We sell boundary-wire kits and charging docks for small gardens, and buy in the mower that goes with them.
We want our own robotic lawn mower for owners who don't want to mow or service anything themselves.

1. It mows lawns of up to 500 m² unattended, inside our boundary wire. We plan 30,000 a year.
2. Cutting width is 180 mm. The owner sets the cutting height without tools, from 20 mm or lower to 50 mm or higher. Clippings stay on the lawn.
3. It runs on 12 V for 90 minutes a charge at a mean draw of 34 W, and recharges within 4 hours.
4. It climbs a 30 % slope in grass.
5. Size is 500 x 400 x 300 mm (length, width, height), and mass 7.5 kg, so that one person can carry it.
6. It lives outdoors all season in sun and rain, rated IPX4.
7. Stop, lifting or tilting halts the blade within 2 seconds, in line with EN 50636-2-107. The owner must be able to make it fully dead before touching the blade.
8. It mates with our present dock. This has two flat poles, 20 mm wide and 6 mm thick, on 68 mm centres. Their top faces are 97.5 mm above the ground that the mower stands on, and they reach 20 mm into its nose. They supply 18 V DC at up to 1.5 A.
9. Factory cost should be no more than 120 euros, battery included, dock excluded.
10. The maker will be a garden-appliance firm with its own plastics and assembly halls. Its suppliers cover castings, machined and pressed metal, extrusions, powder metal, rubber, springs, wire goods, motors, cells and electronics.

## Design

**What the slope and the lawn ask**

I start with the hill. At an assumed 8 kg the mower weighs 78.5 N, and a 30 % slope pulls back with 78.5 x 0.287 = 22.5 N. On two driven wheels of 90 mm radius that is 1.0 N m each. I rate each drive at 1.5 N m, which leaves 11 N between them for the drag of the grass, and allow 3 N m for short peaks.

At 28.3 rpm such a wheel travels 0.27 m/s. With a 180 mm cut that covers 0.18 x 0.27 x 3600 = 175 m² an hour before overlap, or about 260 m² a charge. Three runs, with 4 hours of charging between them, take 12.5 hours and cover 780 m² before overlap, so I need neither more speed nor a wider blade.

**Two wheels, a roller and a blade between them**

Two wheels with separate motors steer by their difference in speed. The blade's axis lies 7 to 13 mm behind theirs, depending on the cutting height, so the mower turns almost about its own blade. The nose needs a third support. A swivelling castor with a 70 mm wheel and 25 mm of trail sweeps a circle of 120 mm, and the pocket I can spare is 92 mm long. A fixed barrel roller, 70 mm across and 96 mm long, fits. The price is that it slides sideways in turns and may mark soft turf.

The roller must stay down on the hill. I estimate the centre of gravity at 74 mm ahead of the wheel axis and 130 mm up, with the roller at 257 mm. Climbing at both drives' rated torque (33 N at the ground), the roller carries (75 x 74 - 33 x 130) / 257 = 5 N. That holds only with a steel bar of 160 x 25 x 30 mm, 0.93 kg, over the roller. Without it the centre of gravity moves back to about 50 mm, the same sum turns negative and the nose lifts. Battery and main board already stand in the nose, so I accept the bar and its mass.

**Getting a motor past the deck**

The blade's bowl is 117 mm in half width and the wheel starts at 157 mm. A motor on the wheel axis would have 40 mm, and the can alone is 57 mm long. So the motor lies above the deck, and the gears climb to it: four spur stages with centres of 28, 28, 22.4 and 15.6 mm put it 94 mm above the wheel's axis. They reduce 164 to 1. The 12 W motor gives 12 / 524 = 0.023 N m at 5000 rpm. The 3 N m peak needs 3 / 164 = 0.018 N m, or 0.023 with an assumed 80 % efficiency. Peak is therefore the motor's rating, and climbing takes half of it.

The teeth settle the materials. At peak the last pair carries 3 / 0.022 = 136 N on 5.8 mm of face, about 94 MPa at the root, which is too much for acetal. The last two gears are sintered steel. One stage earlier it is 37 N and 37 MPa. Moulded acetal yields at about 65 MPa, but its fatigue life there must still be worked out. The next gear is nylon, and the motor's pinion is hobbed brass.

The shaft runs in two 6001 bearings inside a spigot that reaches into the wheel, so the wheel's middle is only 10.5 mm outside the outer bearing's. With 28 N on each wheel the outer bearing sees about 55 N. At peak the last gear loads the inner one with about 260 N, still little against a rating of some 5 kN.

**Knowing that it has been lifted**

A floating shell could sense both lifting and collisions, but it needs mounts, sensors and a second skin. The cost aim decides against it: the shell is rigid. Instead, each whole drive unit slides on two rails and drops 7 mm when its wheel leaves the ground, and the roller's carrier drops 10 mm. Each takes a Hall switch and its magnet apart. Turned over, the drive units slide home and their switches close again, so a ball switch on the main board opens beyond 45 degrees of tilt; a 30 % slope is 17. The rails have 0.5 mm of play at their outer edges, because the nylon case swells in the wet. Collisions are read from wheel current and an accelerometer, so the mower has to push a little before it notices.

**A blade that stays level**

The blade is one stamped and hardened steel bar, driven directly at 3500 rpm. Pivoting razor blades would be kinder to whatever they hit, but they need a disc, pivots and regular changes. This blade sits on two pegs and is held by one screw. As it may hit a child's hand or foot, tests must show that skirt and rear guard keep feet out; if they don't, the guards must be changed until they do. No skirt that clears the lawn stops a flat hand, so a label on the crown and the manual warn to keep children away while it runs. That leaves the hazard open: its assessment to EN 50636-2-107 may call for a gentler blade.

The height could be set with a simple hinge at the deck's front. It lies 148 mm ahead of the blade, so 45 mm of travel would tilt the blade by 18 degrees. I hang the deck on parallel links 90 mm long instead: it stays level and moves fore and aft by only some 6 mm. A hand knob turns a cam with a 26 mm crank through 120 degrees, for settings of 15, 30, 45 and 60 mm. A peg locks each one, and the knob must be pushed in 3 mm to turn. A motor for this would cost money and add nothing that the brief asks for. The cam lifts one side only, so a 48 mm wide web joins the two lower links and carries the other.

**Rain**

Sealing the hood would mean a gasket of some 1.3 m round its main seam, besides the knob and buttons. I let the hood have lapped seams and drains, and put main board and battery in a tub of 162 x 74 mm with a foam gasket of under half a metre. Eight leads leave it through grommets in notches at the rim and fall away outside, so water drips off them. The blade's lead has a slack loop for the deck's travel. The gearcases have their own gasket and shaft seal, and the blade motor a closed cup.

**Making it**

At 30,000 a year the body is injection moulded. ASA takes the sun on skirt and cover, ABS does for chassis and deck, and glass-filled nylon for gearcases, blade hub and roller carrier. Links and hangers are stamped from 2.5 mm steel and zinc plated, and their pins are cold headed. Motors, cells, bearings, seals and clips are bought, and the motors are brushed, again for cost.

The drive units are built on the bench and slid down into the chassis, then kept in by a washer and screw over each rail. Deck, cam and roller come next, then weight, tub and battery, then the skirt. The leads are plugged in with everything in sight before the tub's lid goes on. Cover, wheels and blade come last. For service, four screws from below free the cover, and one frees the blade.

**Stopping, and going dead**

One relay feeds all three motors. A normally closed Stop contact, any lift switch, the tilt switch or the watchdog drops it without the controller, and its rest contact then brakes the blade through a resistor. The blade holds about 10 J. Stopping it in 1.0 s takes 0.055 N m on average, two thirds of the motor's rated torque. A resistor of 1.5 ohms would need an estimated 1.5 s, too much of the 2 s allowed. With 0.4 ohm assumed in the motor, one of 0.82 ohm needs 1.5 x 1.22 / 1.9 = 0.96 s. The orange key in the nose carries the main fuse, so pulling it cuts the battery off. A blown fuse means a new key.

**Check against the brief**

1. 500 m² inside the wire: to be tested; the swath is enough on paper. How long the blade stays sharp is to be tested too, as the owner is to service nothing.
2. Cut: met, 180 mm wide, 15 to 60 mm high by hand. I expect the blade within 3 mm of its setting, because of the one-sided lift. How finely it mulches is to be tested.
3. Run time: not shown yet. 4.3 Ah at 12 V would be 51.6 Wh, just enough for 34 W over 90 minutes. But three lithium cells in series average nearer 11 V, which would give 83 minutes. So the pack has 2.5 Ah cells of the same size: 5.0 Ah x 11 V / 34 W is 97 minutes, only 8 % over, on an assumed voltage and new cells. Full runs at 34 W, also with aged cells, must show whether the pack needs more capacity. Recharging: 5.0 Ah at 1.8 A is 2.8 hours plus the taper; 4 hours to be tested.
4. Slope: the torque covers the hill alone, 1.5 N m against 1.0. Grip, and whether wet grass drags by less than the 11 N left, are to be tested, and so is the roller's load, as 5 N is a thin margin, twice what holds its carrier up. If they fall short, tread, torque limit or nose weight must change. Peak torque on both drives, 67 N at the ground, would lift the nose even on the level (67 x 130 is more than 78.5 x 74), so the controller holds their sum to 3 N m. Uphill that leaves too little push to show a collision in the current, so a stalled wheel counts as one too.
5. Size: height met at 287 mm. Length is missed at 521 mm, as I keep about 100 mm between blade and tail and the long lever to the roller. Width is missed at 412 mm: bowl, gearcase, bearings and wheel stack up on each side. Mass is missed at about 8.0 kg, and the nose weight is the reason. None of these has a cheap cure: can you accept them, or must we lay the mower out anew?
6. IPX4 and a season outdoors: to be tested.
7. Stopping: to be tested to EN 50636-2-107. The accelerometer reads tilt too, but depends on the controller, so the tilt switch drops the relay directly, as the lift switches do. A lift or tilt takes 0.3 s to confirm, and braking an estimated 1.0 s, which leaves 0.7 s of the 2 s. Making it dead: met by the key, which cuts off all but the charger.
8. Dock: not shown. The poles fit the slot and lift the sprung contacts by 0.9 mm, but a nose that stands so much too high loses them. The tolerances from wheels to port must be summed, and the contacts lowered if need be; docking on uneven ground is to be tested.
9. Cost: not costed; parts and assembly must be priced against the 120 euros. The rigid shell, brushed motors, hand-set height and moulded gears serve it.
10. Maker: met; nothing here is outside such a firm's trade.

The proof of the blade's guarding, the sums and tests still open above, and your answer on size and mass hold up its release. The model that follows has neither other guards nor a smaller, lighter layout.

design.py (build123d, millimetres) builds the pieces and their assembly, and ends with product, the parts list, where each made piece names the folder of its shop programs. Part 1 of 4:

FILE: design.py
import math
from functools import cache

from build123d import *

# The nose points to -y, the mower's left side is +x, and the wheel axis lies at y = 0.

SIDES = (1, -1)
DRAFT, PIN_DRAFT = 1.0, 0.6  # degrees, on moulded walls and in deep holes
AXLE_Z = 90  # wheel axis over the lawn

# Hood: egg-shaped levels (z, nose y, tail y, half width, % wider at the rear, % fuller at the ends)
HOOD_LEVELS = [(145, -315, 205, 181, 11, 33), (190, -283, 173, 172, 14, 30), (235, -240, 133, 143, 16, 27), (280, -179, 81, 78, 19, 24)]
HOOD_TOP = HOOD_LEVELS[-1][0]
HOOD_WALL = 2.5
LEDGE_TOP, LEDGE_UNDER = 2.8, 4.6  # depths under the skin of the ledge that backs each seam
LEDGE_WIDE, LEDGE_ROOT = 5, 2.5
SEAM_GAP, SEAM_OPEN = 0.4, 0.8
SEAM_LINE = [(-310, 155), (-262, 158), (-205, 166), (-160, 178), (-110, 196), (-68, 211), (-25, 222), (10, 224), (50, 220), (90, 208), (130, 190), (165, 174), (195, 164)]  # (y, z)
CUT_CENTRE = Vector(0, -50, -60)  # the edges of rim, dome and crown point at it, square to the skin
GREY_LINE = [(0, -272, 203), (10, -272, 202), (18, -275, 199), (22, -281, 191), (23, -288, 181), (25, -293, 174), (32, -294, 172), (55, -288, 172), (85, -273, 173), (109, -254, 176),
             (128, -228, 179), (142, -195, 186), (149, -160, 197), (149, -118, 214), (144, -88, 228), (134, -63, 242), (126, -46, 251), (122, -24, 255), (122, 10, 255), (127, 31, 248),
             (135, 47, 239), (139, 64, 230), (132, 93, 220), (108, 129, 206), (62, 159, 194), (0, 172, 191)]  # behind y = 93
CROWN_LINE = [(0, -238, 236), (38, -233, 236), (67, -220, 236), (87, -199, 239), (98, -173, 244), (101, -136, 254), (102, -87, 263), (102, -39, 268), (101, 10, 268), (96, 45, 266), (80, 71, 265), (45, 87, 267), (0, 92, 270)]
CROWN_R, CROWN_CROSS_R, CROWN_TOP, CROWN_Y = 545, 470, 287, -14  # the crown's radii along and across, and its highest place
CROWN_BEVEL = 10  # width along the skin
DOME_WELLS, CROWN_WELLS = (7, 11, 23), (2, 6, 10)  # the points of each line that have a screw beside them
COVER_SCREWS = [(108, -226, 176), (124, 62, 218)]  # (x, y, foot of the boss)
RIM_GATE, DOME_GATE = (108, 119, -8, 258.5), (83.5, 99, -40, 272.4)  # tabs on the ledges that the sprues stand on (inner x, outer x, y, top)
SLASHES = [((144, -66), (132, -49)), ((143, -51), (127, -30)), ((142, -36), (126, -16)), ((142, -21), (126, -2)), ((142, -6), (126, 12)), ((142, 8), (128, 23)), ((141, 22), (131, 33)), ((141, 36), (135, 42))]
SLASH_W = 4.6
TRIM_BACK = (136.5, 146, -73, 42)  # x and y limits of the strip behind the slashes
KEY_W, KEY_FRONT, KEY_BACK, KEY_R = 31, -303, -279, 4
KEY_NOTCH, KEY_CHEEK = [(12, -305), (8.5, -297.5)], 5  # corners of its left half (x, y); depth of the wall round it
KEY_WELL_Z, KEY_WELL_WALL = 160, 1.8  # floor of the recess under the key
KEY_Y = -286.5  # middle of the fuse that the key carries
NECK_W, NECK_T, NECK_H, SLEEVE_WALL = 21.6, 7.4, 8, 1.4  # the neck of the fuse's holder, and the key's sleeve that covers it

# Skirt
SKIRT_WALL = 3.5
SKIRT_DRAFT = 0.8
NOSE_Y, TAIL_Y = -318, 203
PLAN = [(60, -308), (110, -277), (146, -232), (167, -175), (176, -100), (178, 0), (176, 100), (161, 146), (122, 173), (68, 194)]  # at the hem
HEM_Z, LEG_Z, PAN_Z, PAN_BACK = 75, 53, 58, -165
NOSE_ARCH, CHEEK = [(0, 61.5), (40, 57), (72, 44.5)], [(80, 44.5), (89, 53), (113, 56), (140, PAN_Z)]  # the lower edge seen from the front (x, z)
CREASE_LINE = [(-320, 137), (-270, 138), (-225, 143), (-180, 151), (-140, 159), (-90, 168), (0, 176), (90, 156), (145, 136), (205, 132)]  # (y, z)
ARCH_R, ARCH_BAND, FENDER_X, FLARE_REACH, LEG_SPLAY = 101, 12, 188, 55, 1.5
SKIRT_WELLS = (35, 143)  # degrees round from the nose
PORT_Z, SLOT_W, SLOT_H, SLOT_EDGE = 93.5, 122, 17, 1.8
SURROUND = [(61, 73), (79, 97), (68, 109)]  # corners of its left half (x, z)
KNOB_Y, KNOB_Z, KNOB_D, KNOB_SEAT_X, STEM_D = -133, 162, 33, 165, 24

# Panel on the crown: outlines (half width, front y, back y, corner radius)
BEZEL, FASCIA = (55, -205, -64, 28), (42.5, -195, -91, 20)
REAR_TRIM = (44, 14, 34, 4)
WARNING_LABEL, LABEL_T = (30, -46, -6, 3), 0.2
INLAY_T, GLUE_GAP = 2, 0.1
STOP_Y, STOP_W, STOP_L, STOP_R, STOP_HIGH = -118, 41, 36, 13, 6
GO_Y, GO_CORNERS, GO_R, GO_HIGH = -174, [(-22, -8), (22, -8), (0, 15)], 5.5, 3.5
LAMPS, LAMP_D = [(-15, -144), (0, -148.5), (15, -144)], 9
KEYPAD, KEYPAD_Z = (35, -189, -103), 240  # half width, front and back; its underside
KEYPAD_SCREWS = [(x, y) for x in (29, -29) for y in (-183, -109)]
BOARD_T, SWITCH_HIGH, SWITCH_TRAVEL, MAT_T = 1.6, 5, 0.25, 0.8
BUTTON_PLAY, STOP_LEG_X, STOP_LEG_GAP = 0.5, (15.2, 19.2), 0.7  # over the flanges; the legs that take a blow on Stop off its switch
MAT_SKIRT, MAT_RIM, SPOUT_W, SPOUT_L = 2.6, 4, 8, 5  # drip edge, gutter and spout

# Wheels: their own z runs outward from the inner edge of the rim
WHEEL_X, WHEEL_W, RIM_R, STUD_R, WHEEL_WALL = 157, 40, 74, AXLE_Z, 3.5
TYRE_T, TYRE_KEY, TYRE_STRETCH = 3, 1.2, 1.45  # the bore is 2 % under the drum
DRUM_W, BEAD_R = 35, 65  # the tyre's bead lies on the end of the drum, under the cap's rim
STUD_ROWS, STUDS = [(31.5, 3), (19, -9), (6.5, 15)], 10  # (z, angle of the first stud); studs in a row
STUD_FOOT, STUD_TIP = 12.5, 7.5
DISC_Z, HUB_Z, HUB_END, HUB_D = 37, 23.5, 41, 18  # outer face of the wheel's disc, both ends of its hub
CAP_R, CAP_RISE, SHOE_R, SHOE_Z = 68, 9, 59, 39  # the cap, and the horseshoe that is sunk into it
TONGUE_W, TONGUE_END, TONGUE_R = 80, 41, 22
HOOKS, HOOK_W, HOOK_Z, BARB = (270, 165, 15), 10, 26.5, 0.7

# Drive units: their own z is the distance from the mower's middle, and y points up from the wheel axis
STAGES = [(1, 12, 44), (1, 12, 44), (0.8, 12, 44), (0.6, 12, 40)]  # (module, pinion, wheel), from the wheel to the motor: 164 to 1
SHIFT = 0.3  # profile shift of the pinions; the wheels have the opposite
BACKLASH = 0.15  # in modules
GEAR_AXES = [sum(m * (a + b) / 2 for m, a, b in STAGES[:k]) for k in range(5)]
PLANE_A, PLANE_B = (133.5, 140.5), (141.5, 149.5)
CASE_BACK, CASE_SPLIT, CASE_FRONT, CASE_WALL = 127, 140.6, 154, 2.5
GASKET_T, GASKET_GAP, CASE_COLLAR = 1.5, 1.15, 5.1  # squeezed by 23 %, down to the collars round the screws
CASE_R, CASE_TOP_R, CASE_FLANGE = 26.5, 19, 2
CASE_SCREWS = [(0, -29.7), (29.7, 14), (-29.7, 14), (25.2, 72), (-25.2, 72), (0, 116.2)]
PIN_D, PIN_Z, PIN_L = 4, 128.5, 24
SPIGOT_D, SPIGOT_END = 36, 180
GEAR_BUSH_D, GEAR_BUSH_L, GEAR_BUSH_PRESS = 6, 12, 0.02  # sintered bronze 4 x 6 x 12, outside r7 for a bore of 6 H7
GEAR_BUSH_PLAY = 0.04  # the mandrel that presses it in sizes its bore to so much over the pin
BEARING_D, BEARING_W, BEARING_ZS = 28, 8, (151.5, 162.5)  # 6001, behind the shaft seal
SEAL_D, SEAL_W = 30, 7  # DIN 3760 A 12 x 30 x 7
SHAFT_D, SHAFT_FLATS, SHAFT_START, SHAFT_END, OUTPUT_GEAR_Z = 12, 10, 141.3, 202.5, 143.7
CLIP_GROOVE, CLIP_SLOT, SHIM_T = 11.5, 1.1, 0.5  # DIN 471 12 x 1, DIN 988 12 x 18 x 0.5
WHEEL_DROP = 7  # each unit slides down so far when its wheel leaves the lawn
RAIL_X, RAIL_Y, RAIL_W, RAIL_T, RAIL_TOP = CASE_SPLIT - CASE_WALL / 2, 46, 9, 3.4, 192  # middle, outer edge, width and thickness at the foot; top over the lawn
RAIL_PLAY, RAIL_DRAFT, RAIL_SCREW_Y = 0.12, 0.55, 51.4  # a side; rail and slot taper alike
RAIL_EDGE_PLAY = 0.5  # at each rail's outer edge, so that a nylon case that has swollen in the wet still drops
MOTOR_D, MOTOR_L, MOTOR_SHAFT, MOTOR_BOSS, MOTOR_SCREWS = 35.8, 57, 3.175, 13, 12.5  # 555 can motor, two M3 at 25
MOTOR_TABS, ENCODER_D, ENCODER_GAP, RING_MAGNET_D = 11.8, 36, 3.2, 15
DROP_HALL, DROP_MAGNET_D, DROP_MAGNET_T, DROP_MAGNET_X = (12.3, -7), 4, 2, 60.5  # the Hall switch on the encoder's board, and the face of its magnet on the chassis

# Chassis
FLOOR_Z, FLOOR_T, ROOM_T = 138, 3.5, 3  # underside of the floor
FLOOR_TOP = FLOOR_Z + FLOOR_T
FLOOR_INSET, FLOOR_X, PAN_INSET = 10.5, 150, SKIRT_WALL + 0.7
PAN_RAMP = (-190, 13)  # the pan's floor rises behind this y, by so many degrees
TALL_BOX, LOW_BOX, HUMP = (75, 134, -160, -88, 199), (71, 111, -102, -31, 172), (-36, 36, -68, 50, 220)  # inside (x0, x1, y0, y1, top)
POCKET, POCKET_R = (-56, 56, -300, -208, 76), 26
SKID_TOP, SKID_FOOT = (52, 92, -314, -190), (52.6, 66, -272, -226, 36)
GROMMET_Y, GROMMET_WALL = -50, 1.5
LEAD_D, THIN_LEAD_D = 5, 3.5  # round sheathed leads: blade, key, charge and keypad; drives and coils
CUP_HOLE, HUMP_HOLE = 8, 14  # for the grommets; the blade lead's plug passes the one in the hump
COIL_AT, COIL_D, COIL_L = (120, -190), 10, 16
CROSS_RIBS = [(-54, 30), (62, 45)]  # (y, height) of the beams from wheel to wheel
BATTERY_Y, CELL_D, CELL_L, CELLS = -181.3, 18.6, 68, 6  # 18650 cells in their sleeve, upright behind the main board
BATTERY_PAD_X, BATTERY_PAD_T, BATTERY_PAD_GAP = 19, 3, 2  # foam, squeezed by a third
FLOOR_DRAINS = [(0, -96, 8), (42, -140, 5), (-42, -140, 5), (54, -63, 5), (-54, -63, 5)]  # (x, y, d)
WEIGHT_L, WEIGHT_W, WEIGHT_H, WEIGHT_Y, WEIGHT_Z = 160, 25, 30, -255, 107.5
WEIGHT_SCREW_X, WEIGHT_HOLE = 51, 5
WEIGHT_RIB_X, WEIGHT_RIB_T = 55.5, 2.6  # next to the side walls of the roller's pocket
KEY_POSTS, HOLDER_Z, HOLDER_H, HOLDER_FOOT = (14, -275.5), 138, 21, 2.5
PORT_SCREWS, PORT_BACK, PORT_WALL, CONTACT_X = (50, -278), -286, 2.5, 34
PORT_FLOOR = PORT_Z - SLOT_H / 2 - PORT_WALL
BOX_W, BOX_FRONT, BOX_BACK, BOX_R, BOX_WALL = 162, -242, -168, 7, 2.2  # the dry box for main board and battery
BOX_Z, BOX_SEAT, BOX_TOP = POCKET[4] + FLOOR_T, 165, 168  # its underside, the top of its bosses, its rim
BOX_GASKET_T, BOX_GASKET_GAP, BOX_GASKET_LAP = 3, 2, 1.8  # foam, squeezed by a third; it is wider than the rim by so much a side
LID_SCREWS, BOX_SCREWS, EAR_T = [(x, y) for x in (-64, 0, 64) for y in (BOX_FRONT - 7, BOX_BACK + 7)], (90, -183), 2.5
LEAD_Z, SIDE_LEADS, NOTCH_W = 161.5, (-210, -198), 8  # where the leads leave the box, each through a grommet in a notch
BEEPER_AT, VENT_Y = (43, -29.5), -200
TILT_AT = (-22, 0)  # the tilt switch on the main board
BOARD_W, BOARD_H, BOARD_Y, BOARD_Z = 154, 78, -232, 127
BOARD_RIBS, BOARD_EDGE, BOARD_FORK_X = (-62, 0, 62), 2.5, 43  # lanes without pins behind it; the edge that is free of parts
PLUG_ROW = 30  # over the middle of the main board
PLUGS = {"left coil": (-69, "Coil plug"), "left drive": (-53, "Drive plug"), "keypad": (-32, "Keypad plug"), "charge": (-15, "Charge plug"), "battery": (0, "Battery plug"), "key": (16, "Power plug"),
         "blade": (33, "Blade plug"), "right drive": (53, "Drive plug"), "right coil": (69, "Coil plug")}  # x on the board
PLUG_SIZES = {"Coil plug": (2, 2, 4.5, 8), "Charge plug": (2, 2.5, 5.8, 9.8), "Drive plug": (6, 2.5, 5.8, 9.8), "Keypad plug": (7, 2, 4.5, 8), "Power plug": (2, 3.96, 8.5, 16.5), "Battery plug": (3, 3.96, 8.5, 16.5),
              "Blade plug": (2, 5, 5.2, 17)}  # JST PH, XH and VH, and XT30: ways, pitch, depth, mated height
PLUG_POSTS = {"Power plug": 1.7, "Battery plug": 1.7, "Blade plug": 1.8}  # holes in the board
GUARD_R, GUARD_HALF, GUARD_Z, GUARD_W, GUARD_RIBS, GUARD_TEETH = 265, 38, 56, 14, 39, 14
GUARD_Y, GUARD_EARS, GUARD_EAR_R, GUARD_EAR_T = TAIL_Y - GUARD_R, (-30, 0, 30), 241, 3.8

# Roller and its carrier
ROLLER_Y, ROLLER_R, ROLLER_END_R, ROLLER_L, ROLLER_WALL = -257, 35, 19, 96, 2.5
ROLLER_AXLE_D, ROLLER_AXLE_L, ROLLER_HEAD_D, ROLLER_HEAD_T = 8, 108.4, 11, 1.4
CARRIER_X, CARRIER_T, CARRIER_POST_X, CARRIER_POST_D, CARRIER_DROP, GUIDE_TOP = 54.5, 3, 36, 10, 10, 92
MAGNET_Y, MAGNET_D, MAGNET_T, SPRING_TOP = -232, 10, 4, 98

# Deck: its own z = 0 is the blade's underside
CUT_HEIGHT, CUT_HEIGHTS, DECK_FLOAT = 60, (15, 30, 45, 60), 6
BLADE_Y, BLADE_ANGLE, BLADE_D, BLADE_W, BLADE_T = 8, -36, 180, 42, 1.6
BLADE_STEP, BLADE_TAPER, BLADE_TIP, BLADE_BEVEL, BLADE_LAND = 40, 54, 7, 25, 0.2
PEG_X, PEG_D, BLADE_HOLE = 9, 5.6, 4.2
DECK_RIM, DECK_ROOF, DECK_WALL, DECK_TOP, DECK_DRAFT = -6, 28, 3.5, 34, 0.6
ARM_IN, ARM_OUT, ARM_TIP, CHANNEL_Y = 89.5, 109, -154, -120
BOWL_R, BOWL_STRETCH, BOWL_OUT, WING_ROOT, WING_TIP, DECK_TAIL = 104, 16, 117, (110, 57), (156, 98), 175
RECESSES = [(-22, 22, 105, 168), (62, 99, 50, 200)]  # (x0, x1, y0, y1): channels from the bowl into and through the tail
RECESS_DEEP, WING_STEP = 9, 5
TAIL_BEVEL, CHANNEL_RAMP = (15, 7), (-88, 72, 2.4)  # (width, rise) under the tail; (start y, half width, rise) in the channel's mouth
TOWER_TOP, TOWER_BACK, LIFT_LEDGE = 133, -98, (-121, -128)  # the ledge's outer x and front y
RING_D, RING_BORE, RING_HIGH, CUP_SCREW_R = 105, 56, 14, 38.5
BLADE_MOTOR_D, BLADE_MOTOR_L, BLADE_SHAFT, BLADE_BOSS, BLADE_MOTOR_SCREWS, BLADE_MOTOR_TABS = 52, 78, 8, 22, 18, 17  # 52 mm can motor, two M4 at 36
BLADE_SHAFT_L, BLADE_FLATS, BLADE_THREAD, BLADE_THREAD_DEEP = 32, 6, 4, 12  # its shaft ends in two flats and a tapped hole
MOTOR_PLATE_T = 2.5
CUP_BORE, CUP_TOP, CUP_FLANGE, CUP_WALL = 57, 128, 92, 3
HUB_TOP, BLADE_HUB_D, CORE_FLATS = 20, 46, 12

# Parallel links and height setting
LINK_L, LINK_W, LINK_T, LINK_X, LINK_PITCH, LINK_WEB = 90, 18, 2.5, 84.6, 40, (12, 60)
PIVOT_Y, PIVOT_Z, DECK_PIN_Z = -51, 108, 60
PIN_CHAMFER, PIN_END = 0.4, 2.6
LINK_BORE, HANGER_COLLAR = 8, 1.5  # reamed H7 for the bushes; drawn out of the sheet for the M4 threads
LINK_PIN_D, HEAD_D, HEAD_T, ECLIP_GROOVE, ECLIP_SLOT = 6, 10, 2, 5, 0.75  # DIN 6799 5
LINK_PIN_PLAY, BUSH_PRESS = 0.1, 0.06  # off the pin, of which the zinc on pin and link takes 0.03; the bush's oversize
HANGER_X, HANGER_W, HANGER_SCREWS = 81, 32, (97, 8.5)
CRANK_R, CRANK_PIN_D, CRANK_PIN_L, CAM_X, CAM_T, CAM_R, CAM_SHAFT_D, CAM_END = 26, 10, 12, 126, 3, 25, 18, 168
LOCK_R, LOCK_PEG_D, LOCK_PEG_L, STOP_PEG_R, STOP_PEG_D = 20, 5, 2.5, 15, 7
KNOB_PUSH = 3  # pushed in so far, the cam is off the lock peg and can be turned
CAM_HOUSING_X, CAM_HOUSING_SCREWS, KNOB_SCREW_X = (CAM_X + CAM_T, 150), (143.5, 21), 159
DETENT_SEAT_X, STEM_X = 143, CAM_HOUSING_X[1] + KNOB_PUSH + 0.3  # the spring's two seats
KNOB_BASE_H, FIN_HIGH, FIN_T, COLLAR_X = 15, 28, 11, 169


def link_angle(cut):
    return math.degrees(math.asin((cut + DECK_PIN_Z - PIVOT_Z) / LINK_L))


def crank_angle(cut):
    return math.degrees(math.asin((cut - sum(CUT_HEIGHTS) / len(CUT_HEIGHTS)) / CRANK_R))


DECK_PIN_Y = PIVOT_Y - LINK_L * math.cos(math.radians(link_angle(CUT_HEIGHT)))
CRANK_AT = crank_angle(CUT_HEIGHT)
LIFT_LEDGE_Z = KNOB_Z + CRANK_R * math.sin(math.radians(CRANK_AT)) + CRANK_PIN_D / 2 - CUT_HEIGHT

# Bosses and wells for thread-forming screws
SMALL = dict(pilot=2.3, clear=3.3, boss=6.4)  # ST2.9
MEDIUM = dict(pilot=2.8, clear=3.9, boss=7.6)  # ST3.5
LARGE = dict(pilot=3.3, clear=4.6, boss=9)  # ST4.2
WELL_FLOOR = 2.5


def tan(degrees):
    return math.tan(math.radians(degrees))


def both(rows):
    """Each row of the left side, and its mirror image."""
    return [(side * row[0], *row[1:]) for row in rows for side in SIDES]


def all_round(half):
    """A symmetric outline from its left half, which starts and ends on the centre line."""
    return [*half, *((-p[0], *p[1:]) for p in half[-2:0:-1])]


def along(table, x):
    """The value at x of a fair curve through the table's (x, value) rows."""
    k = min(max(sum(row[0] <= x for row in table) - 1, 0), len(table) - 2)
    rate = lambda i: (table[min(i + 1, len(table) - 1)][1] - table[max(i - 1, 0)][1]) / (table[min(i + 1, len(table) - 1)][0] - table[max(i - 1, 0)][0])
    (x0, a), (x1, b) = table[k:k + 2]
    t, h = (x - x0) / (x1 - x0), x1 - x0
    return (1 + 2 * t) * (1 - t) ** 2 * a + t * (1 - t) ** 2 * h * rate(k) + t * t * (3 - 2 * t) * b + t * t * (t - 1) * h * rate(k + 1)


def post(x, y, z0, z1, d, draft=0.0):
    """An upright round, d across at z0, that narrows toward z1 by the draft."""
    plane = Plane((x, y, z0), x_dir=(1, 0, 0), z_dir=(0, 0, z1 - z0))
    high = abs(z1 - z0)
    return Solid.make_cone(d / 2, d / 2 - high * tan(draft), high, plane) if draft else Solid.make_cylinder(d / 2, high, plane)


def rod(start, way, length, d, draft=0.0):
    """A round from start along way, d across at its start, that narrows by the draft."""
    plane = Plane(start, z_dir=way)
    return Solid.make_cone(d / 2, d / 2 - length * tan(draft), length, plane) if draft else Solid.make_cylinder(d / 2, length, plane)


def cuboid(x0, x1, y0, y1, z0, z1):
    return Solid.make_box(abs(x1 - x0), abs(y1 - y0), abs(z1 - z0), Plane((min(x0, x1), min(y0, y1), min(z0, z1))))


def pad(x0, x1, y0, y1, z0, z1, r=0.0, draft=DRAFT):
    """A block with corners of radius r, between those limits at z0, that narrows toward z1 by the draft."""
    less = abs(z1 - z0) * tan(draft)
    with BuildPart() as block:
        for z, inset in ((z0, 0), (z1, less)):
            with BuildSketch(Plane(((x0 + x1) / 2, (y0 + y1) / 2, z))):
                size = abs(x1 - x0) - 2 * inset, abs(y1 - y0) - 2 * inset
                RectangleRounded(*size, max(r - inset, 0.3)) if r else Rectangle(*size)
        loft(ruled=True)
    return block.part.solid()


def slab(points, plane, start, end):
    """A polygon on the plane, extruded from start to end along its normal."""
    face = Face(Wire.make_polygon([plane.offset(start).from_local_coords(p) for p in points]))
    return Solid.extrude(face, plane.z_dir * (end - start))


def closed_curve(points, steps):
    """A closed fair curve that starts square to the centre line."""
    start = (points[1] - points[-1]) / (2 * steps[1])
    return Edge.make_spline(points, [start, start], periodic=True, parameters=steps, scale=False).geom_adaptor()


def arcs(points, steps=None, parts=8):
    """A closed fair curve through the points, in so many parts."""
    steps = steps or list(range(len(points) + 1))
    curve, marks, closed = closed_curve(points, steps), [len(points) * k // parts for k in range(parts + 1)], [*points, points[0]]
    return [Edge.make_spline(closed[a:b + 1], [Vector(curve.DN(steps[k], 1)) for k in (a, b)], parameters=steps[a:b + 1], scale=False) for a, b in zip(marks, marks[1:])]


def loop(points, steps=None, parts=8):
    return Wire(arcs(points, steps, parts))


def level(points, z, size=1.0):
    """The ring seen from above, laid flat at z and scaled about the middle of the body."""
    return [Vector(p.X * size, CUT_CENTRE.Y + (p.Y - CUT_CENTRE.Y) * size, z) for p in points]


def solid_of(faces):
    solid = Solid(Shell(faces))
    return solid if solid.volume > 0 else Solid(solid.wrapped.Reversed())


def stack(*runs):
    """A solid lofted through runs of rings: smooth within a run, creased from one run to the next. The first and last rings are flat."""
    faces = [face for run in runs if len(run) > 1 for face in Shell.make_loft([loop(points) for points in run]).faces()]
    faces += [Face.make_surface_from_curves(*pair) for p, q in zip(runs, runs[1:]) if p[-1] is not q[0] for pair in zip(arcs(p[-1]), arcs(q[0]))]
    return solid_of([Face(loop(runs[0][0])), *faces, Face(loop(runs[-1][-1]))])


def turns(count):
    """Angles round the body, from the nose over the left side."""
    return [2 * math.pi * k / count for k in range(count)]


def normal(surface, t, v):
    return (surface(t + 0.002, v) - surface(t - 0.002, v)).cross(surface(t, v + 0.002) - surface(t, v - 0.002)).normalized()


def hood_point(t, z):
    shares = [math.prod((z - other[0]) / (row[0] - other[0]) for other in HOOD_LEVELS if other is not row) for row in HOOD_LEVELS]
    nose, tail, half, egg, full = (sum(s * row[i] for s, row in zip(shares, HOOD_LEVELS)) for i in range(1, 6))
    back = -math.cos(t)
    return Vector(half * math.sin(t) * (1 + egg / 100 * back + full / 100 * back ** 2), (nose + tail + (tail - nose) * back) / 2, z)


@cache
def seam_z(t):
    z = SEAM_LINE[0][1]
    for _ in range(12):
        z = along(SEAM_LINE, hood_point(t, z).Y)
    return z


def under_skin(t, z, depth):
    return hood_point(t, z) - normal(hood_point, t, z) * depth


def seam_ring(rise, depth, count):
    return [under_skin(t, seam_z(t) + rise, depth) for t in turns(count)]


def hood_rings(depth, rise=SEAM_GAP / 2):
    """The hood's surface at a depth under the skin, from the seam to the top."""
    return [[under_skin(t, seam_z(t) + rise + (HOOD_TOP - seam_z(t) - rise) * k / 6, depth) for t in turns(40)] for k in range(7)]


def hood_lid(rings, depth):
    return [level(rings[-1], HOOD_TOP + 12 - depth, 0.6)]


@cache
def hood_layer(outer, inner):
    """The hood between two depths under its skin."""
    a, b = hood_rings(outer), hood_rings(inner)
    return stack(hood_lid(a, outer), a[::-1], b, hood_lid(b, inner))


@cache
def under_hood(depth):
    rings = hood_rings(depth)
    return stack([level(rings[0], 100)], rings, hood_lid(rings, depth))


def widened(points, by):
    """A ring on the hood, moved along the skin away from the top."""
    ways = [(b - a).cross(p - CUT_CENTRE).normalized() for a, p, b in zip([points[-1], *points], points, [*points[1:], points[0]])]
    return [p + way * by for p, way in zip(points, ways)]


def spaced(line):
    """A line's points all round, and its curve's parameter at each."""
    points, steps = [Vector(p) for p in all_round(line)], [0]
    for a, b in zip(points, [*points[1:], points[0]]):
        steps.append(steps[-1] + (b - a).length ** 0.7)
    return points, steps


def outside_hood(p):
    nose, tail = hood_point(0, p.Z).Y, hood_point(math.pi, p.Z).Y
    return not nose < p.Y < tail or abs(p.X) > hood_point(math.acos((nose + tail - 2 * p.Y) / (tail - nose)), p.Z).X


def on_skin(p, outside=outside_hood):
    """The place on the skin that lies in line with p, seen from the middle of the body."""
    way, low, high = (p - CUT_CENTRE).normalized(), -16, 16
    while high - low > 0.002:
        middle = (low + high) / 2
        low, high = (low, middle) if outside(p + way * middle) else (middle, high)
    return p + way * low


def sunk(p, depth):
    """A place on the skin, moved toward the middle of the body until it lies so deep under it."""
    nose, tail = hood_point(0, p.Z).Y, hood_point(math.pi, p.Z).Y
    t = math.copysign(math.acos(max(min((nose + tail - 2 * p.Y) / (tail - nose), 1), -1)), p.X)
    way = (p - CUT_CENTRE).normalized()
    return p - way * (depth / way.dot(normal(hood_point, t, p.Z)))


def beside(line, picks, inside, below):
    """Screw seats (x, y, z) just inside some points of a line, on both sides."""
    seats = []
    for k in picks:
        run = Vector(line[k + 1][:2]) - Vector(line[k - 1][:2])
        at = Vector(line[k][:2]) + Vector(-run.Y, run.X).normalized() * inside
        seats.append((round(at.X, 1), round(at.Y, 1), line[k][2] - below))
    return both(seats)


def skirt_seat(degrees):
    t = math.radians(degrees)
    lip, way = under_skin(t, seam_z(t) + 4, LEDGE_UNDER), normal(hood_point, t, seam_z(t))
    at = lip - Vector(way.X, way.Y).normalized() * 5.8
    return round(at.X, 1), round(at.Y, 1), round(seam_z(t) - 9)


DOME_SCREWS = beside(GREY_LINE, DOME_WELLS, 6.5, 5.5)
CROWN_SCREWS = beside(CROWN_LINE, CROWN_WELLS, 8.5, 6.5)
SKIRT_SCREWS = both([skirt_seat(degrees) for degrees in SKIRT_WELLS])


def cutter(line, by=0.0):
    """All that lies inside a line on the hood, widened by so much; its sides stand square to the skin."""
    points, steps = spaced(line)
    flat = lambda z: [CUT_CENTRE + (p - CUT_CENTRE) * ((z - CUT_CENTRE.Z) / (p.Z - CUT_CENTRE.Z)) for p in widened(points, by)]
    return Solid.make_loft([loop(flat(z), steps, 10) for z in (120, 310)], ruled=True)


def plan_point(t, inset=0.0, z=HEM_Z):
    """The skirt's outline at the hem, moved in by inset."""
    middle, half = (NOSE_Y + TAIL_Y) / 2, (TAIL_Y - NOSE_Y) / 2
    widths = [(y, x / math.sqrt(1 - ((y - middle) / half) ** 2)) for x, y in PLAN]
    at = lambda a: Vector(math.sin(a) * along(widths, middle - half * math.cos(a)), middle - half * math.cos(a), z)
    return at(t) + Vector(0, 0, 1).cross(at(t + 0.002) - at(t - 0.002)).normalized() * inset


def plan_body(*levels):
    """A solid through the skirt's outline at levels (z, inset)."""
    return Solid.make_loft([loop([plan_point(t, inset, z) for t in turns(60)]) for z, inset in levels], ruled=True)


@cache
def skirt_station(t):
    """Foot, crease and seam of the skirt at one angle."""
    crease = along(CREASE_LINE, plan_point(t).Y)
    return (*(plan_point(t, (z - HEM_Z) * tan(SKIRT_DRAFT), z) for z in (LEG_Z - 12, crease)), hood_point(t, seam_z(t) - SEAM_GAP / 2))


def flared(p, seam):
    """The skirt swells toward the wheel arch, a little past the flat of the fender."""
    far = math.hypot(p.Y, max(p.Z - AXLE_Z, 0)) + min(p.Z - AXLE_Z, 0) * tan(LEG_SPLAY) - ARCH_R - ARCH_BAND
    room, up = FENDER_X - abs(p.X), max(seam.Z - p.Z, 1e-6) * 1.2
    if far >= 0:
        swell = room * max(1 - far / FLARE_REACH, 0) ** 2 * up / (up + far)
    else:
        swell = room + 9 * math.tanh(-far * room * (2 / FLARE_REACH + 1 / up) / 9)
    return p + Vector(math.copysign(swell, p.X), 0, 0)


def wall_point(t, v):
    foot, crease, seam = skirt_station(t)
    return flared(foot + (crease - foot) * v, seam)


def shoulder_point(t, v):
    foot, crease, seam = skirt_station(t)
    return flared(crease + (seam - crease) * v, seam)


SKIRT_POINTS = 112


@cache
def skirt_rings(depth):
    """Rings of the upright wall and of the shoulder above the crease, at a depth under the skin."""
    ring = lambda surface, v: [surface(t, v) - normal(surface, t, v) * depth if depth else surface(t, v) for t in turns(SKIRT_POINTS)]
    pairs = [(wall_point(t, 1), normal(wall_point, t, 1), normal(shoulder_point, t, 0)) for t in turns(SKIRT_POINTS)]
    crease = [p - (a + b) * (depth / (1 + a.dot(b))) for p, a, b in pairs]
    top = 0.72 if depth else 1
    wall = [ring(wall_point, k / 6) for k in range(6)]
    return [level(wall[0], LEG_Z - 12), *wall[1:], crease], [crease, *(ring(shoulder_point, top * k / 5) for k in range(1, 6))]


def fender_slab(inset):
    """All that lies between the flats of the two fenders."""
    x = lambda z: FENDER_X - inset - (z - AXLE_Z) * tan(SKIRT_DRAFT)
    return slab([(x(0), 0), (x(320), 320), (-x(320), 320), (-x(0), 0)], Plane.XZ, -400, 400)


@cache
def skirt_outside():
    wall, shoulder = skirt_rings(0)
    lip = [[seam_ring(rise, depth, SKIRT_POINTS)] for rise, depth in ((-SEAM_GAP / 2, LEDGE_TOP), (4, LEDGE_TOP), (4, LEDGE_UNDER + 3))]
    return stack(wall, shoulder, *lip, [level(lip[-1][0], 232, 0.7)]) & fender_slab(0)


@cache
def skirt_room():
    wall, shoulder = skirt_rings(SKIRT_WALL)
    lip = [[seam_ring(rise, depth, SKIRT_POINTS)] for rise, depth in ((-2, LEDGE_UNDER), (7, LEDGE_UNDER))]
    return stack([level(wall[0], LEG_Z - 16)], wall, shoulder, *lip, [level(lip[-1][0], 240, 0.95)]) & fender_slab(SKIRT_WALL)


def hem():
    """All that lies under the skirt's lower edge and in its wheel arches."""
    leg = lambda side, z: (side * (ARCH_R + (AXLE_Z - z) * tan(LEG_SPLAY)), z)
    with BuildPart() as below:
        with BuildSketch(Plane.YZ):
            with BuildLine():
                Polyline(leg(-1, AXLE_Z), leg(-1, LEG_Z), (-116, LEG_Z), (-136, PAN_Z - 0.5), (PAN_BACK, PAN_Z), (-230, PAN_Z), (-230, 0), (320, 0), (320, HEM_Z), leg(1, HEM_Z), leg(1, AXLE_Z))
                ThreePointArc(leg(1, AXLE_Z), (0, AXLE_Z + ARCH_R), leg(-1, AXLE_Z))
            make_face()
        extrude(amount=300, both=True)
        with BuildSketch(Plane.XZ.offset(230)):
            with BuildLine():
                Spline(*both(NOSE_ARCH)[:1:-2], *NOSE_ARCH)
                for side in SIDES:
                    Polyline([(side * x, z) for x, z in (NOSE_ARCH[-1], *CHEEK, (300, PAN_Z), (300, 0), (0, 0))])
            make_face()
        extrude(amount=120)
    return below.part


def surround_outline(grow=0.0):
    (x0, z0), (x1, z1), (x2, z2) = SURROUND
    with BuildSketch(Plane.XZ) as outline:
        Polygon((x0, z0), (x1, z1), (x2, z2), (-x2, z2), (-x1, z1), (-x0, z0), align=None)
        fillet([v for v in outline.vertices() if v.Y > z0 + 1], 11)
        fillet([v for v in outline.vertices() if v.Y < z0 + 1], 4)
        if grow:
            offset(amount=grow)
    return outline.sketch.face()


def port_window():
    return Solid.extrude(surround_outline(SEAM_GAP).moved(Pos(0, -292, 0)), (0, -100, 0))


def knob_collar():
    return rod((-150, KNOB_Y, KNOB_Z), (-1, 0, 0), COLLAR_X - 150, KNOB_D + 7, 2)


def knob_hole():
    return rod((-260, KNOB_Y, KNOB_Z), (1, 0, 0), 112, KNOB_D + 3.4, 0.6)


def well(x, y, seat, top, size):
    """The outside of a cup that takes a boss or a screw's head, with its floor under seat."""
    return post(x, y, seat - WELL_FLOOR, top, size["boss"] + 5.4, -DRAFT)


def well_room(x, y, seat, top, size):
    return post(x, y, seat, top, size["boss"] + 1, -DRAFT).fuse(post(x, y, seat - WELL_FLOOR - 0.5, seat + 1, size["clear"]))


def hanging_boss(x, y, foot, size, cover, roof, deep=8.5):
    """A boss that hangs from a cover, with the pilot for a screw from below; the pilot is cored on up to the roof."""
    pilot = lambda length: post(x, y, foot, foot + length, size["pilot"] + 0.15, PIN_DRAFT)
    return (post(x, y, foot, foot + 50, size["boss"] - 0.8, -PIN_DRAFT) & cover) - (pilot(9 * size["pilot"]) & roof) - pilot(deep)


def skirt_lugs():
    """Cups that hang under the seam, for the screws into the chassis."""
    return [post(x, y, seat - 3, seat + 20, 15, -DRAFT) & under_hood(LEDGE_TOP + 0.6) for x, y, seat in SKIRT_SCREWS]


def skirt_lug_rooms():
    return [post(x, y, seat, seat + 30, 10, -DRAFT).fuse(post(x, y, seat - 3.5, seat + 1, LARGE["clear"])) for x, y, seat in SKIRT_SCREWS]


def make_skirt():
    with BuildPart() as skirt:
        add(skirt_outside())
        add(knob_collar())
        add(skirt_room(), mode=Mode.SUBTRACT)
        add(hem(), mode=Mode.SUBTRACT)
        add(skirt_lugs())
        add([*skirt_lug_rooms(), port_window(), knob_hole()], mode=Mode.SUBTRACT)
    return skirt.part


def ledge(line, screws):
    """The step behind a seam, on which the next cover lies, with the wells for that cover's screws."""
    points, steps = spaced(line)
    marks = [a + (b - a) * k / 2 for a, b in zip(steps, steps[1:]) for k in range(2)]
    rings = []
    for by, depth in ((LEDGE_ROOT, 1.2), (SEAM_GAP / 2, 1.2), (SEAM_GAP / 2, LEDGE_TOP), (-LEDGE_WIDE, LEDGE_TOP), (-LEDGE_WIDE, LEDGE_UNDER), (LEDGE_ROOT, LEDGE_UNDER)):
        curve = closed_curve(widened(points, by), steps)
        rings.append(arcs([sunk(on_skin(Vector(curve.Value(mark))), depth) for mark in marks], [*marks, steps[-1]], 12))
    with BuildPart() as step:
        add(solid_of([Face.make_surface_from_curves(*pair) for a, b in zip(rings, [*rings[1:], rings[0]]) for pair in zip(a, b)]))
        add(wells(line, screws, MEDIUM))
        add(well_rooms(screws, MEDIUM), mode=Mode.SUBTRACT)
    return step.part


def wells(line, screws, size):
    clear = cutter(line, 1.4) - under_hood(LEDGE_TOP + 0.6)
    return [(well(x, y, seat, seat + 30, size) & under_hood(1.8)) - clear for x, y, seat in screws]


def well_rooms(screws, size):
    return [well_room(x, y, seat, seat + 30, size) for x, y, seat in screws]


def gate_tabs(inner, outer, y, top):
    return [(pad(side * inner, side * outer, y - 4, y + 4, top, top - 12, 0, -DRAFT) & under_hood(3)) - under_hood(6.2) for side in SIDES]


def slash(ends, side, grow=0.0):
    (x0, y0), (x1, y1) = ends
    run = Vector(side * (x1 - x0), y1 - y0)
    with BuildPart() as bar:
        for z, more in ((220, 0.4), (260, -0.4)):
            with BuildSketch(Plane((side * (x0 + x1) / 2, (y0 + y1) / 2, z), x_dir=run, z_dir=(0, 0, 1))):
                RectangleRounded(run.length + 2 * (grow + more), SLASH_W + 2 * (grow + more), 1 + grow + more)
        loft(ruled=True)
    return bar.part


def slash_slots():
    return [slash(ends, side, 0.2) for ends in SLASHES for side in SIDES]


def key_window(wall=0.0):
    """The recess that the key lies in, or with its wall."""
    grow = SEAM_GAP + 0.2 + wall
    return pad(-KEY_W / 2 - grow, KEY_W / 2 + grow, KEY_FRONT - grow, KEY_BACK + grow, KEY_WELL_Z - wall, 210, KEY_R + grow, -DRAFT)


def round_neck(grow, z0, z1, draft):
    """The outline of the neck of the fuse's holder, grown by so much at z0."""
    return pad(-NECK_W / 2 - grow, NECK_W / 2 + grow, KEY_Y - NECK_T / 2 - grow, KEY_Y + NECK_T / 2 + grow, z0, z1, 1 + grow, draft)


def make_cover_rim():
    with BuildPart() as rim:
        add(hood_layer(0, HOOD_WALL))
        add(cutter(GREY_LINE, SEAM_OPEN), mode=Mode.SUBTRACT)
        add([ledge(GREY_LINE, DOME_SCREWS), *gate_tabs(*RIM_GATE)])
        add(key_window(KEY_WELL_WALL) & under_hood(1.2))
        add([key_window(), round_neck(SLEEVE_WALL + 0.6, KEY_WELL_Z - 3, KEY_WELL_Z + 1, -3), *slash_slots()], mode=Mode.SUBTRACT)
    return rim.part


def dome_bosses():
    return [hanging_boss(x, y, foot, size, under_hood(1.2), under_hood(2.2)) for places, size in ((DOME_SCREWS, MEDIUM), (both(COVER_SCREWS), LARGE)) for x, y, foot in places]


def make_dome():
    with BuildPart() as dome:
        add(hood_layer(0, HOOD_WALL))
        add(dome_bosses())
        add(cutter(GREY_LINE, -SEAM_GAP / 2) - cutter(CROWN_LINE, SEAM_OPEN), mode=Mode.INTERSECT)
        add([ledge(CROWN_LINE, CROWN_SCREWS), *gate_tabs(*DOME_GATE)])
    return dome.part


def crown_z(x, y, depth=0.0):
    radius = CROWN_R - CROWN_CROSS_R + math.sqrt((CROWN_CROSS_R - depth) ** 2 - x * x)
    return CROWN_TOP - CROWN_R + math.sqrt(radius ** 2 - (y - CROWN_Y) ** 2)


@cache
def under_crown(depth):
    """All that lies deeper than this under the crown's surface."""
    half, swing = 150, 33
    with BuildPart() as body:
        with BuildSketch(Plane((0, CROWN_Y, CROWN_TOP - CROWN_R), x_dir=(1, 0, 0), z_dir=(0, -1, 0)).rotated((-swing, 0, 0))):
            with BuildLine():
                edge = CROWN_R - CROWN_CROSS_R + math.sqrt((CROWN_CROSS_R - depth) ** 2 - half ** 2)
                ThreePointArc((half, edge), (0, CROWN_R - depth), (-half, edge))
                Polyline((-half, edge), (-half, 330), (half, 330), (half, edge))
            make_face()
        revolve(axis=Axis((0, CROWN_Y, CROWN_TOP - CROWN_R), (1, 0, 0)), revolution_arc=2 * swing)
    return body.part


def crown_layer(outer, inner, outline):
    """The part of a solid that lies between two depths under the crown's surface."""
    return (outline & under_crown(outer)) - under_crown(inner)


@cache
def crown_rings():
    """The crown's edge at the skin and at its foot, the foot's inner edge, and the top of the bevel outside and inside."""
    points, steps = spaced(CROWN_LINE)
    curve = closed_curve(widened(points, -SEAM_GAP / 2 - 0.1), steps)
    edge = [on_skin(Vector(curve.Value(steps[-1] * k / 48))) for k in range(48)]
    lowered = lambda ring, by: [p - (p - CUT_CENTRE).normalized() * by for p in ring]
    foot = lowered([on_skin(p) for p in widened(edge, -2.5)], HOOD_WALL - 0.1)
    bevel = [on_skin(p, lambda q: q.Z > crown_z(q.X, q.Y)) for p in widened(edge, -CROWN_BEVEL)]
    edge, below = lowered(edge, -0.3), lowered(edge, HOOD_WALL - 0.1)
    past = [a + (b - a) * 1.5 + Vector(0, 0, 0.6) for a, b in zip(edge, bevel)]
    return edge, below, foot, past, lowered(widened(past, -1), HOOD_WALL - 0.5)


@cache
def crown_room():
    _, _, foot, _, inner = crown_rings()
    return stack([level(foot, 215, 1.02)], [foot], [inner], [level(inner, 300, 0.8)]) & under_crown(HOOD_WALL)


def upright(outline, grow=0.0):
    """An outline (half width, front y, back y, corner radius), drawn up through the crown."""
    half, front, back, r = outline
    return pad(-half - grow, half + grow, front - grow, back + grow, 225, 305, r + grow, 0)


def button_body(name, grow=0.0, draft=0.0):
    """A button's outline, as it is at the crown's surface, drawn up through the crown."""
    y = STOP_Y if name == "stop" else GO_Y
    with BuildPart() as body:
        for rise in (-22, 16):
            with BuildSketch(Plane((0, y, crown_z(0, y) + rise))) as outline:
                if name == "stop":
                    RectangleRounded(STOP_W, STOP_L, STOP_R)
                else:
                    Polygon(*GO_CORNERS, align=None)
                    fillet(outline.vertices(), GO_R)
                if more := grow - rise * tan(draft):
                    offset(amount=more)
        loft(ruled=True)
    return body.part


def panel_holes():
    return [button_body("stop", 0.5), button_body("go", 0.5), *(post(x, y, 250, 290, LAMP_D + 0.3) for x, y in LAMPS)]


MAT_TOP = KEYPAD_Z + BOARD_T + SWITCH_HIGH + MAT_T
MAT_PAD = KEYPAD_Z + BOARD_T + 1.2

def make_crown():
    edge, below, foot, past, _ = crown_rings()
    bosses = [hanging_boss(x, y, seat, MEDIUM, crown_room().moved(Pos(0, 0, 0.8)), crown_room().moved(Pos(0, 0, 0.3))) for x, y, seat in CROWN_SCREWS]
    bosses += [hanging_boss(x, y, KEYPAD_Z + BOARD_T, SMALL, under_crown(3.5), under_crown(4.2)) for x, y in KEYPAD_SCREWS]
    inward = [a + (b - a) * 1.4 for a, b in zip(below, foot)]
    outside = stack([level(inward, 220, 0.9)], [inward], [below], [edge], [past], [level(past, 305, 0.85)]) & under_crown(0)
    with BuildPart() as crown:
        add(outside)
        add(crown_room(), mode=Mode.SUBTRACT)
        add(crown_layer(1, LEDGE_UNDER, upright(BEZEL, 2.5)))
        add(bosses)
        add([upright(BEZEL, 0.3) - under_crown(INLAY_T + GLUE_GAP), upright(REAR_TRIM, 0.3) - under_crown(0.8)], mode=Mode.SUBTRACT)
        add(panel_holes(), mode=Mode.SUBTRACT)
    return crown.part


def make_bezel():
    with BuildPart() as bezel:
        add(crown_layer(0, INLAY_T, upright(BEZEL)))
        add(upright(FASCIA, 0.3), mode=Mode.SUBTRACT)
    return bezel.part


def make_fascia():
    with BuildPart() as fascia:
        add(crown_layer(0, INLAY_T, upright(FASCIA)))
        add(panel_holes(), mode=Mode.SUBTRACT)
    return fascia.part


def make_rear_trim():
    with BuildPart() as trim:
        add(crown_layer(-0.6, 0.8 - GLUE_GAP, upright(REAR_TRIM)))
    return trim.part


def make_warning_label():
    """It tells people to keep children away while the mower runs."""
    with BuildPart() as label:
        add(crown_layer(-GLUE_GAP - LABEL_T, -GLUE_GAP, upright(WARNING_LABEL)))
    return label.part


def button(name, y, high, legs=()):
    """A hollow cap with a flange that the crown traps, and a cross-shaped stem down to the keypad."""
    with BuildPart() as cap:
        add(button_body(name, 0, DRAFT) & under_crown(-high))
        chamfer(cap.faces().sort_by(Axis.Z)[-1].edges(), 0.8)
        add(button_body(name, 2.2) & under_crown(LEDGE_UNDER + BUTTON_PLAY))
        add(under_crown(LEDGE_UNDER + BUTTON_PLAY + 1.5), mode=Mode.SUBTRACT)
        add(button_body(name, -1.8, DRAFT) & under_crown(2 - high), mode=Mode.SUBTRACT)
        add([pad(-a, a, y - b, y + b, MAT_TOP, 300, 0, -0.55) & under_crown(1 - high) for a, b in ((3.2, 0.6), (0.6, 3.2))])
        for leg in legs:
            add(leg & under_crown(1.5 - high))
    return cap.part


def make_stop_button():
    inner, outer = STOP_LEG_X
    legs = [pad(side * x, side * outer, STOP_Y - half, STOP_Y + half, MAT_PAD + STOP_LEG_GAP, 300, 0, -0.55) for side in SIDES for x, half in ((inner, 0.6), (outer - 1.2, 3.2))]
    return button("stop", STOP_Y, STOP_HIGH, legs)


def make_go_button():
    return button("go", GO_Y, GO_HIGH)


def make_lamp_windows():
    """Three hollow lenses on one web, over the status lamps."""
    with BuildPart() as lenses:
        add(crown_layer(LEDGE_UNDER + GLUE_GAP, LEDGE_UNDER + 1.6, pad(-21.5, 21.5, LAMPS[1][1] - 6.5, LAMPS[0][1] + 5, 250, 280, 3, 0)))
        add([crown_layer(0, LEDGE_UNDER + 1.3, post(x, y, 255, 275, LAMP_D + 0.25, 0.6)) for x, y in LAMPS])
        add([post(x, y, 255, 275, LAMP_D - 3, 0.6) & under_crown(1.5) for x, y in LAMPS], mode=Mode.SUBTRACT)
    return lenses.part


def make_seal_mat():
    """Translucent silicone over the keypad, stretched round the crown's four bosses; the buttons stand on it.
    Its rim gathers the rain that passes them, and its spout drops that over a drain in the chassis' floor."""
    half, front, back = KEYPAD
    base = KEYPAD_Z + BOARD_T
    hoods = lambda wall, z0, z1: [pad(wall - x, x - wall, y0 + wall, y1 - wall, z0, z1, 5 - wall, 5) for x, y0, y1 in ((23, front + 3, LAMPS[0][1] + 8), (14, LAMPS[0][1] - 6, back - 3))]
    with BuildPart() as mat:
        add(pad(-half - 1.7, half + 1.7, front - 1.7, back + 1.7, base - MAT_SKIRT, MAT_PAD + MAT_RIM, 4.7))
        add(pad(-SPOUT_W / 2 - 1.2, SPOUT_W / 2 + 1.2, back, back + 1.7 + SPOUT_L, base, MAT_PAD + MAT_RIM))
        add([pad(-x, x, y0, y1, MAT_PAD, MAT_PAD + MAT_RIM, r, -DRAFT) for x, y0, y1, r in ((half + 0.3, front - 0.3, back + 0.3, 3.3), (SPOUT_W / 2, back - 1, back + 10, 0))], mode=Mode.SUBTRACT)
        add(hoods(0, base + 0.5, MAT_TOP))
        add(pad(-half - 0.2, half + 0.2, front - 0.2, back + 0.2, base, base - MAT_SKIRT, 3.2, -DRAFT), mode=Mode.SUBTRACT)
        add(hoods(1, base - 0.5, MAT_TOP - MAT_T), mode=Mode.SUBTRACT)
        with Locations(*[(x, y, MAT_PAD) for x, y in KEYPAD_SCREWS]):
            Hole(2.5)
    return mat.part


def make_keypad_board():
    half, front, back = KEYPAD
    with BuildPart() as board:
        with BuildSketch():
            with Locations((0, (front + back) / 2)):
                RectangleRounded(2 * half, back - front, 3)
            with Locations(*KEYPAD_SCREWS):
                Circle(1.6, mode=Mode.SUBTRACT)
        extrude(amount=BOARD_T)
    return board.part


def side_trim(side):
    x0, x1, y0, y1 = TRIM_BACK
    with BuildPart() as trim:
        add(hood_layer(HOOD_WALL + GLUE_GAP, 4.2) & pad(side * x0, side * x1, y0, y1, 205, 255, 2, 0))
        add(cutter(GREY_LINE, LEDGE_ROOT + 1), mode=Mode.SUBTRACT)
        add(hood_layer(0, 3.6) & Compound([slash(ends, side) for ends in SLASHES]))
    return trim.part


@cache
def make_left_trim():
    return side_trim(1)


def make_right_trim():
    with BuildPart() as trim:
        add(make_left_trim())
        mirror(about=Plane.YZ, mode=Mode.REPLACE)
    return trim.part


FUSE_W, FUSE_T, FUSE_H, FUSE_BLADES = 19.1, 5.1, 12.3, 6.5  # ISO 8820-3 type C blade fuse
FUSE_Z = HOLDER_Z + HOLDER_H


def key_notch(grow):
    (x0, y0), (x1, y1) = KEY_NOTCH
    with BuildPart() as notch:
        for z, less in ((KEY_WELL_Z - 2, 0), (190, math.copysign(0.5, 0.1 - grow))):
            with BuildSketch(Plane.XY.offset(z)) as outline:
                more = grow - less
                Polygon((-x0 - more, y0), (x0 + more, y0), (x1 + more, y1 + more), (-x1 - more, y1 + more), align=None)
                fillet(outline.vertices().group_by(Axis.Y)[-1], 2 + more)
        loft(ruled=True)
    return notch.part


def make_key():
    """The orange tab in the nose, with the main fuse bonded into it with epoxy: pulled out, it cuts the battery off.
    Its sleeve finds the holder's neck before the fuse's blades do, and covers it, so that rain runs off outside."""
    half, foot = KEY_W / 2, FUSE_Z - NECK_H + 0.3
    outline = pad(-half, half, KEY_FRONT, KEY_BACK, KEY_WELL_Z + 0.4, 210, KEY_R, -DRAFT)
    with BuildPart() as key:
        add(hood_layer(-0.3, HOOD_WALL) & outline)
        add(hood_layer(1, KEY_CHEEK) & key_notch(1.6) & outline)
        add(key_notch(0), mode=Mode.SUBTRACT)
        add(round_neck(SLEEVE_WALL + 0.1, foot, 205, -PIN_DRAFT) & under_hood(1.2))
        add([round_neck(0.1, FUSE_Z + 0.3, foot, -PIN_DRAFT), round_neck(0.7, foot, foot + 1, 35)], mode=Mode.SUBTRACT)
        add(pad(-FUSE_W / 2 - GLUE_GAP, FUSE_W / 2 + GLUE_GAP, KEY_Y - FUSE_T / 2 - GLUE_GAP, KEY_Y + FUSE_T / 2 + GLUE_GAP, FUSE_Z + FUSE_H, FUSE_Z, 0, -PIN_DRAFT), mode=Mode.SUBTRACT)
        add(pad(-FUSE_W / 2 + 0.5, FUSE_W / 2 - 0.5, KEY_Y - FUSE_T / 2 + 0.3, KEY_Y + FUSE_T / 2 - 0.3, FUSE_Z + 5, 205, 0, 0.6) & under_hood(2.2), mode=Mode.SUBTRACT)
    return key.part


def double_d(d, flats):
    with BuildSketch() as outline:
        Circle(d / 2)
        Rectangle(flats, d + 1, mode=Mode.INTERSECT)
    return outline.sketch.face()


def tread_sector(row, angle):
    """The tread behind one stud: it is highest at the stud, where the mould parts."""
    fall = lambda z: RIM_R - abs(z - row) * tan(0.6)
    pitch = 360 / STUDS / len(STUD_ROWS)
    with BuildPart() as sector:
        with BuildSketch(Plane.XZ.rotated((0, 0, angle - pitch / 2))):
            Polygon((SHOE_R, 0), (fall(0), 0), (RIM_R, row), (fall(WHEEL_W - 1), WHEEL_W - 1), (RIM_R - 1.2, WHEEL_W), (SHOE_R, WHEEL_W), align=None)
        revolve(axis=Axis.Z, revolution_arc=pitch)
    return sector.part


def stud(row, angle):
    way = Vector(1, 0, 0).rotate(Axis.Z, angle)
    with BuildPart(Plane(way * (RIM_R - 1.5) + (0, 0, row), x_dir=(0, 0, 1), z_dir=way)) as cone:
        Cone(STUD_FOOT / 2, STUD_TIP / 2, STUD_R - RIM_R + 1.5, align=(Align.CENTER, Align.CENTER, Align.MIN))
        fillet(cone.edges().filter_by(GeomType.CIRCLE).sort_by(SortBy.RADIUS)[0], 1.2)
    return cone.part


def stud_places():
    return [(row, first + 360 * k / STUDS) for row, first in STUD_ROWS for k in range(STUDS)]


def hook_slots(z0, z1, inner=SHOE_R + 0.1):
    return [pad(inner, SHOE_R + 3.4, -HOOK_W / 2 - 0.5, HOOK_W / 2 + 0.5, z0, z1, 0, -DRAFT).rotate(Axis.Z, angle) for angle in HOOKS]


def drum(less=0.0):
    """The seat of the tyre, with the keys that drive it and the step for its bead."""
    r = RIM_R - TYRE_T
    keys = [pad(r - 3, r + TYRE_KEY, -1.5, 1.5, 0, DRUM_W, 0, PIN_DRAFT).rotate(Axis.Z, 360 * k / STUDS) for k in range(STUDS)]
    return post(0, 0, 0, DRUM_W, 2 * (r - less), PIN_DRAFT).fuse(post(0, 0, DRUM_W, DISC_Z, 2 * BEAD_R, DRAFT), *keys)


def make_tyre():
    """Hard rubber, stretched on the drum from outside. Its bead is shut in between the drum's end and the cap, so it can't creep either way."""
    with BuildPart() as tyre:
        add([tread_sector(*place) for place in stud_places()])
        add([stud(*place) for place in stud_places()])
        add([drum(TYRE_STRETCH), post(0, 0, DISC_Z, WHEEL_W, 2 * CAP_R + 0.6, -3)], mode=Mode.SUBTRACT)
    return tyre.part


def make_wheel():
    under = DISC_Z - WHEEL_WALL
    with BuildPart() as wheel:
        add([drum(), post(0, 0, DISC_Z, HUB_END, HUB_D, DRAFT)])
        add([post(0, 0, 0, DRUM_W - WHEEL_WALL, 2 * (RIM_R - TYRE_T - WHEEL_WALL), PIN_DRAFT), post(0, 0, under, DRUM_W - WHEEL_WALL, 2 * (BEAD_R - 2), -10)], mode=Mode.SUBTRACT)
        with BuildSketch(Plane.XZ):  # hub, and the labyrinth round the gearcase's spigot
            Polygon((0, HUB_Z), (HUB_D / 2, HUB_Z), (HUB_D / 2 + 0.2, under), (0, under), align=None)
            Polygon((SPIGOT_D / 2 + 1.5, 8), (SPIGOT_D / 2 + 3.6, 8), (SPIGOT_D / 2 + 3.9, under), (SPIGOT_D / 2 + 1.2, under), align=None)
        revolve(axis=Axis.Z)
        with PolarLocations(0, STUDS, start_angle=0):  # ribs
            add(pad(SPIGOT_D / 2 + 2.4, RIM_R - TYRE_T - 2, -1.1, 1.1, under, 12, 0, 0.6))
        with PolarLocations(0, 4, start_angle=45):
            add(pad(HUB_D / 2 - 1, SPIGOT_D / 2 + 2.4, -1, 1, under, HUB_Z + 1, 0, 0.6))
        add([pad(SHOE_R - 2.2, SHOE_R + 0.1, -HOOK_W / 2, HOOK_W / 2, HOOK_Z, under, 0, -0.6).rotate(Axis.Z, angle) for angle in HOOKS])
        add(hook_slots(under, DISC_Z), mode=Mode.SUBTRACT)
        extrude(double_d(SHAFT_D + 0.1, SHAFT_FLATS + 0.1), amount=HUB_END, mode=Mode.SUBTRACT)
    return wheel.part


def cap_dome(depth):
    """The ball of the cap's face, at a depth under it."""
    radius = (CAP_R ** 2 + CAP_RISE ** 2) / (2 * CAP_RISE)
    top = WHEEL_W + CAP_RISE
    edge = top - radius + math.sqrt((radius - depth) ** 2 - (CAP_R + 12) ** 2)
    with BuildPart() as dome:
        with BuildSketch(Plane.XZ):
            with BuildLine():
                RadiusArc((0, top - depth), (CAP_R + 12, edge), radius - depth)
                Polyline((CAP_R + 12, edge), (CAP_R + 12, 10), (0, 10), (0, top - depth))
            make_face()
        revolve(axis=Axis.Z)
    return dome.part


def tongue(inset=0.0, foot=SHOE_Z):
    """The raised middle of the cap, with its bevel."""
    with BuildPart() as middle:
        for z in (foot, SHOE_Z + 12):
            less = inset + (z - SHOE_Z) * 0.8
            with BuildSketch(Plane((0, 100 - TONGUE_END, z))):
                RectangleRounded(TONGUE_W - 2 * less, 200 - 2 * less, TONGUE_R - less)
        loft(ruled=True)
    return middle.part


def horseshoe():
    return post(0, 0, SHOE_Z - 0.5, SHOE_Z + 11, 2 * SHOE_R + 0.4, -30) - tongue(0, SHOE_Z - 0.5)


def make_wheel_cap():
    with BuildPart() as cap:
        add(post(0, 0, DISC_Z, WHEEL_W + 12, 2 * CAP_R, DRAFT) & cap_dome(0))
        add([post(0, 0, DISC_Z, SHOE_Z, 2 * CAP_R - 3.6, DRAFT), tongue(2.8) & cap_dome(2.2) & post(0, 0, SHOE_Z, SHOE_Z + 12, 2 * SHOE_R)], mode=Mode.SUBTRACT)
        for angle in HOOKS:  # snap hooks
            with BuildSketch(Plane.XZ.rotated((0, 0, angle))):
                inner, catch = SHOE_R + 0.2, HOOK_Z - 0.25
                Polygon((inner, catch), (inner - BARB - 0.1, catch), (inner - BARB - 0.1, catch - 0.6), (inner + 0.4, catch - 2.7), (inner + 1.4, catch - 2.7), (inner + 1.9, SHOE_Z + 0.5), (inner + 0.15, SHOE_Z + 0.5), align=None)
            extrude(amount=HOOK_W / 2, both=True)
        add(horseshoe(), mode=Mode.SUBTRACT)
    return cap.part


def make_wheel_accent():
    """The orange disc that shows through the cap's horseshoe."""
    with BuildPart() as accent:
        add(post(0, 0, DISC_Z, SHOE_Z, 2 * CAP_R - 4.4))
        add([post(0, 0, DISC_Z, SHOE_Z, 30), *hook_slots(DISC_Z, SHOE_Z, SHOE_R - BARB)], mode=Mode.SUBTRACT)
    return accent.part
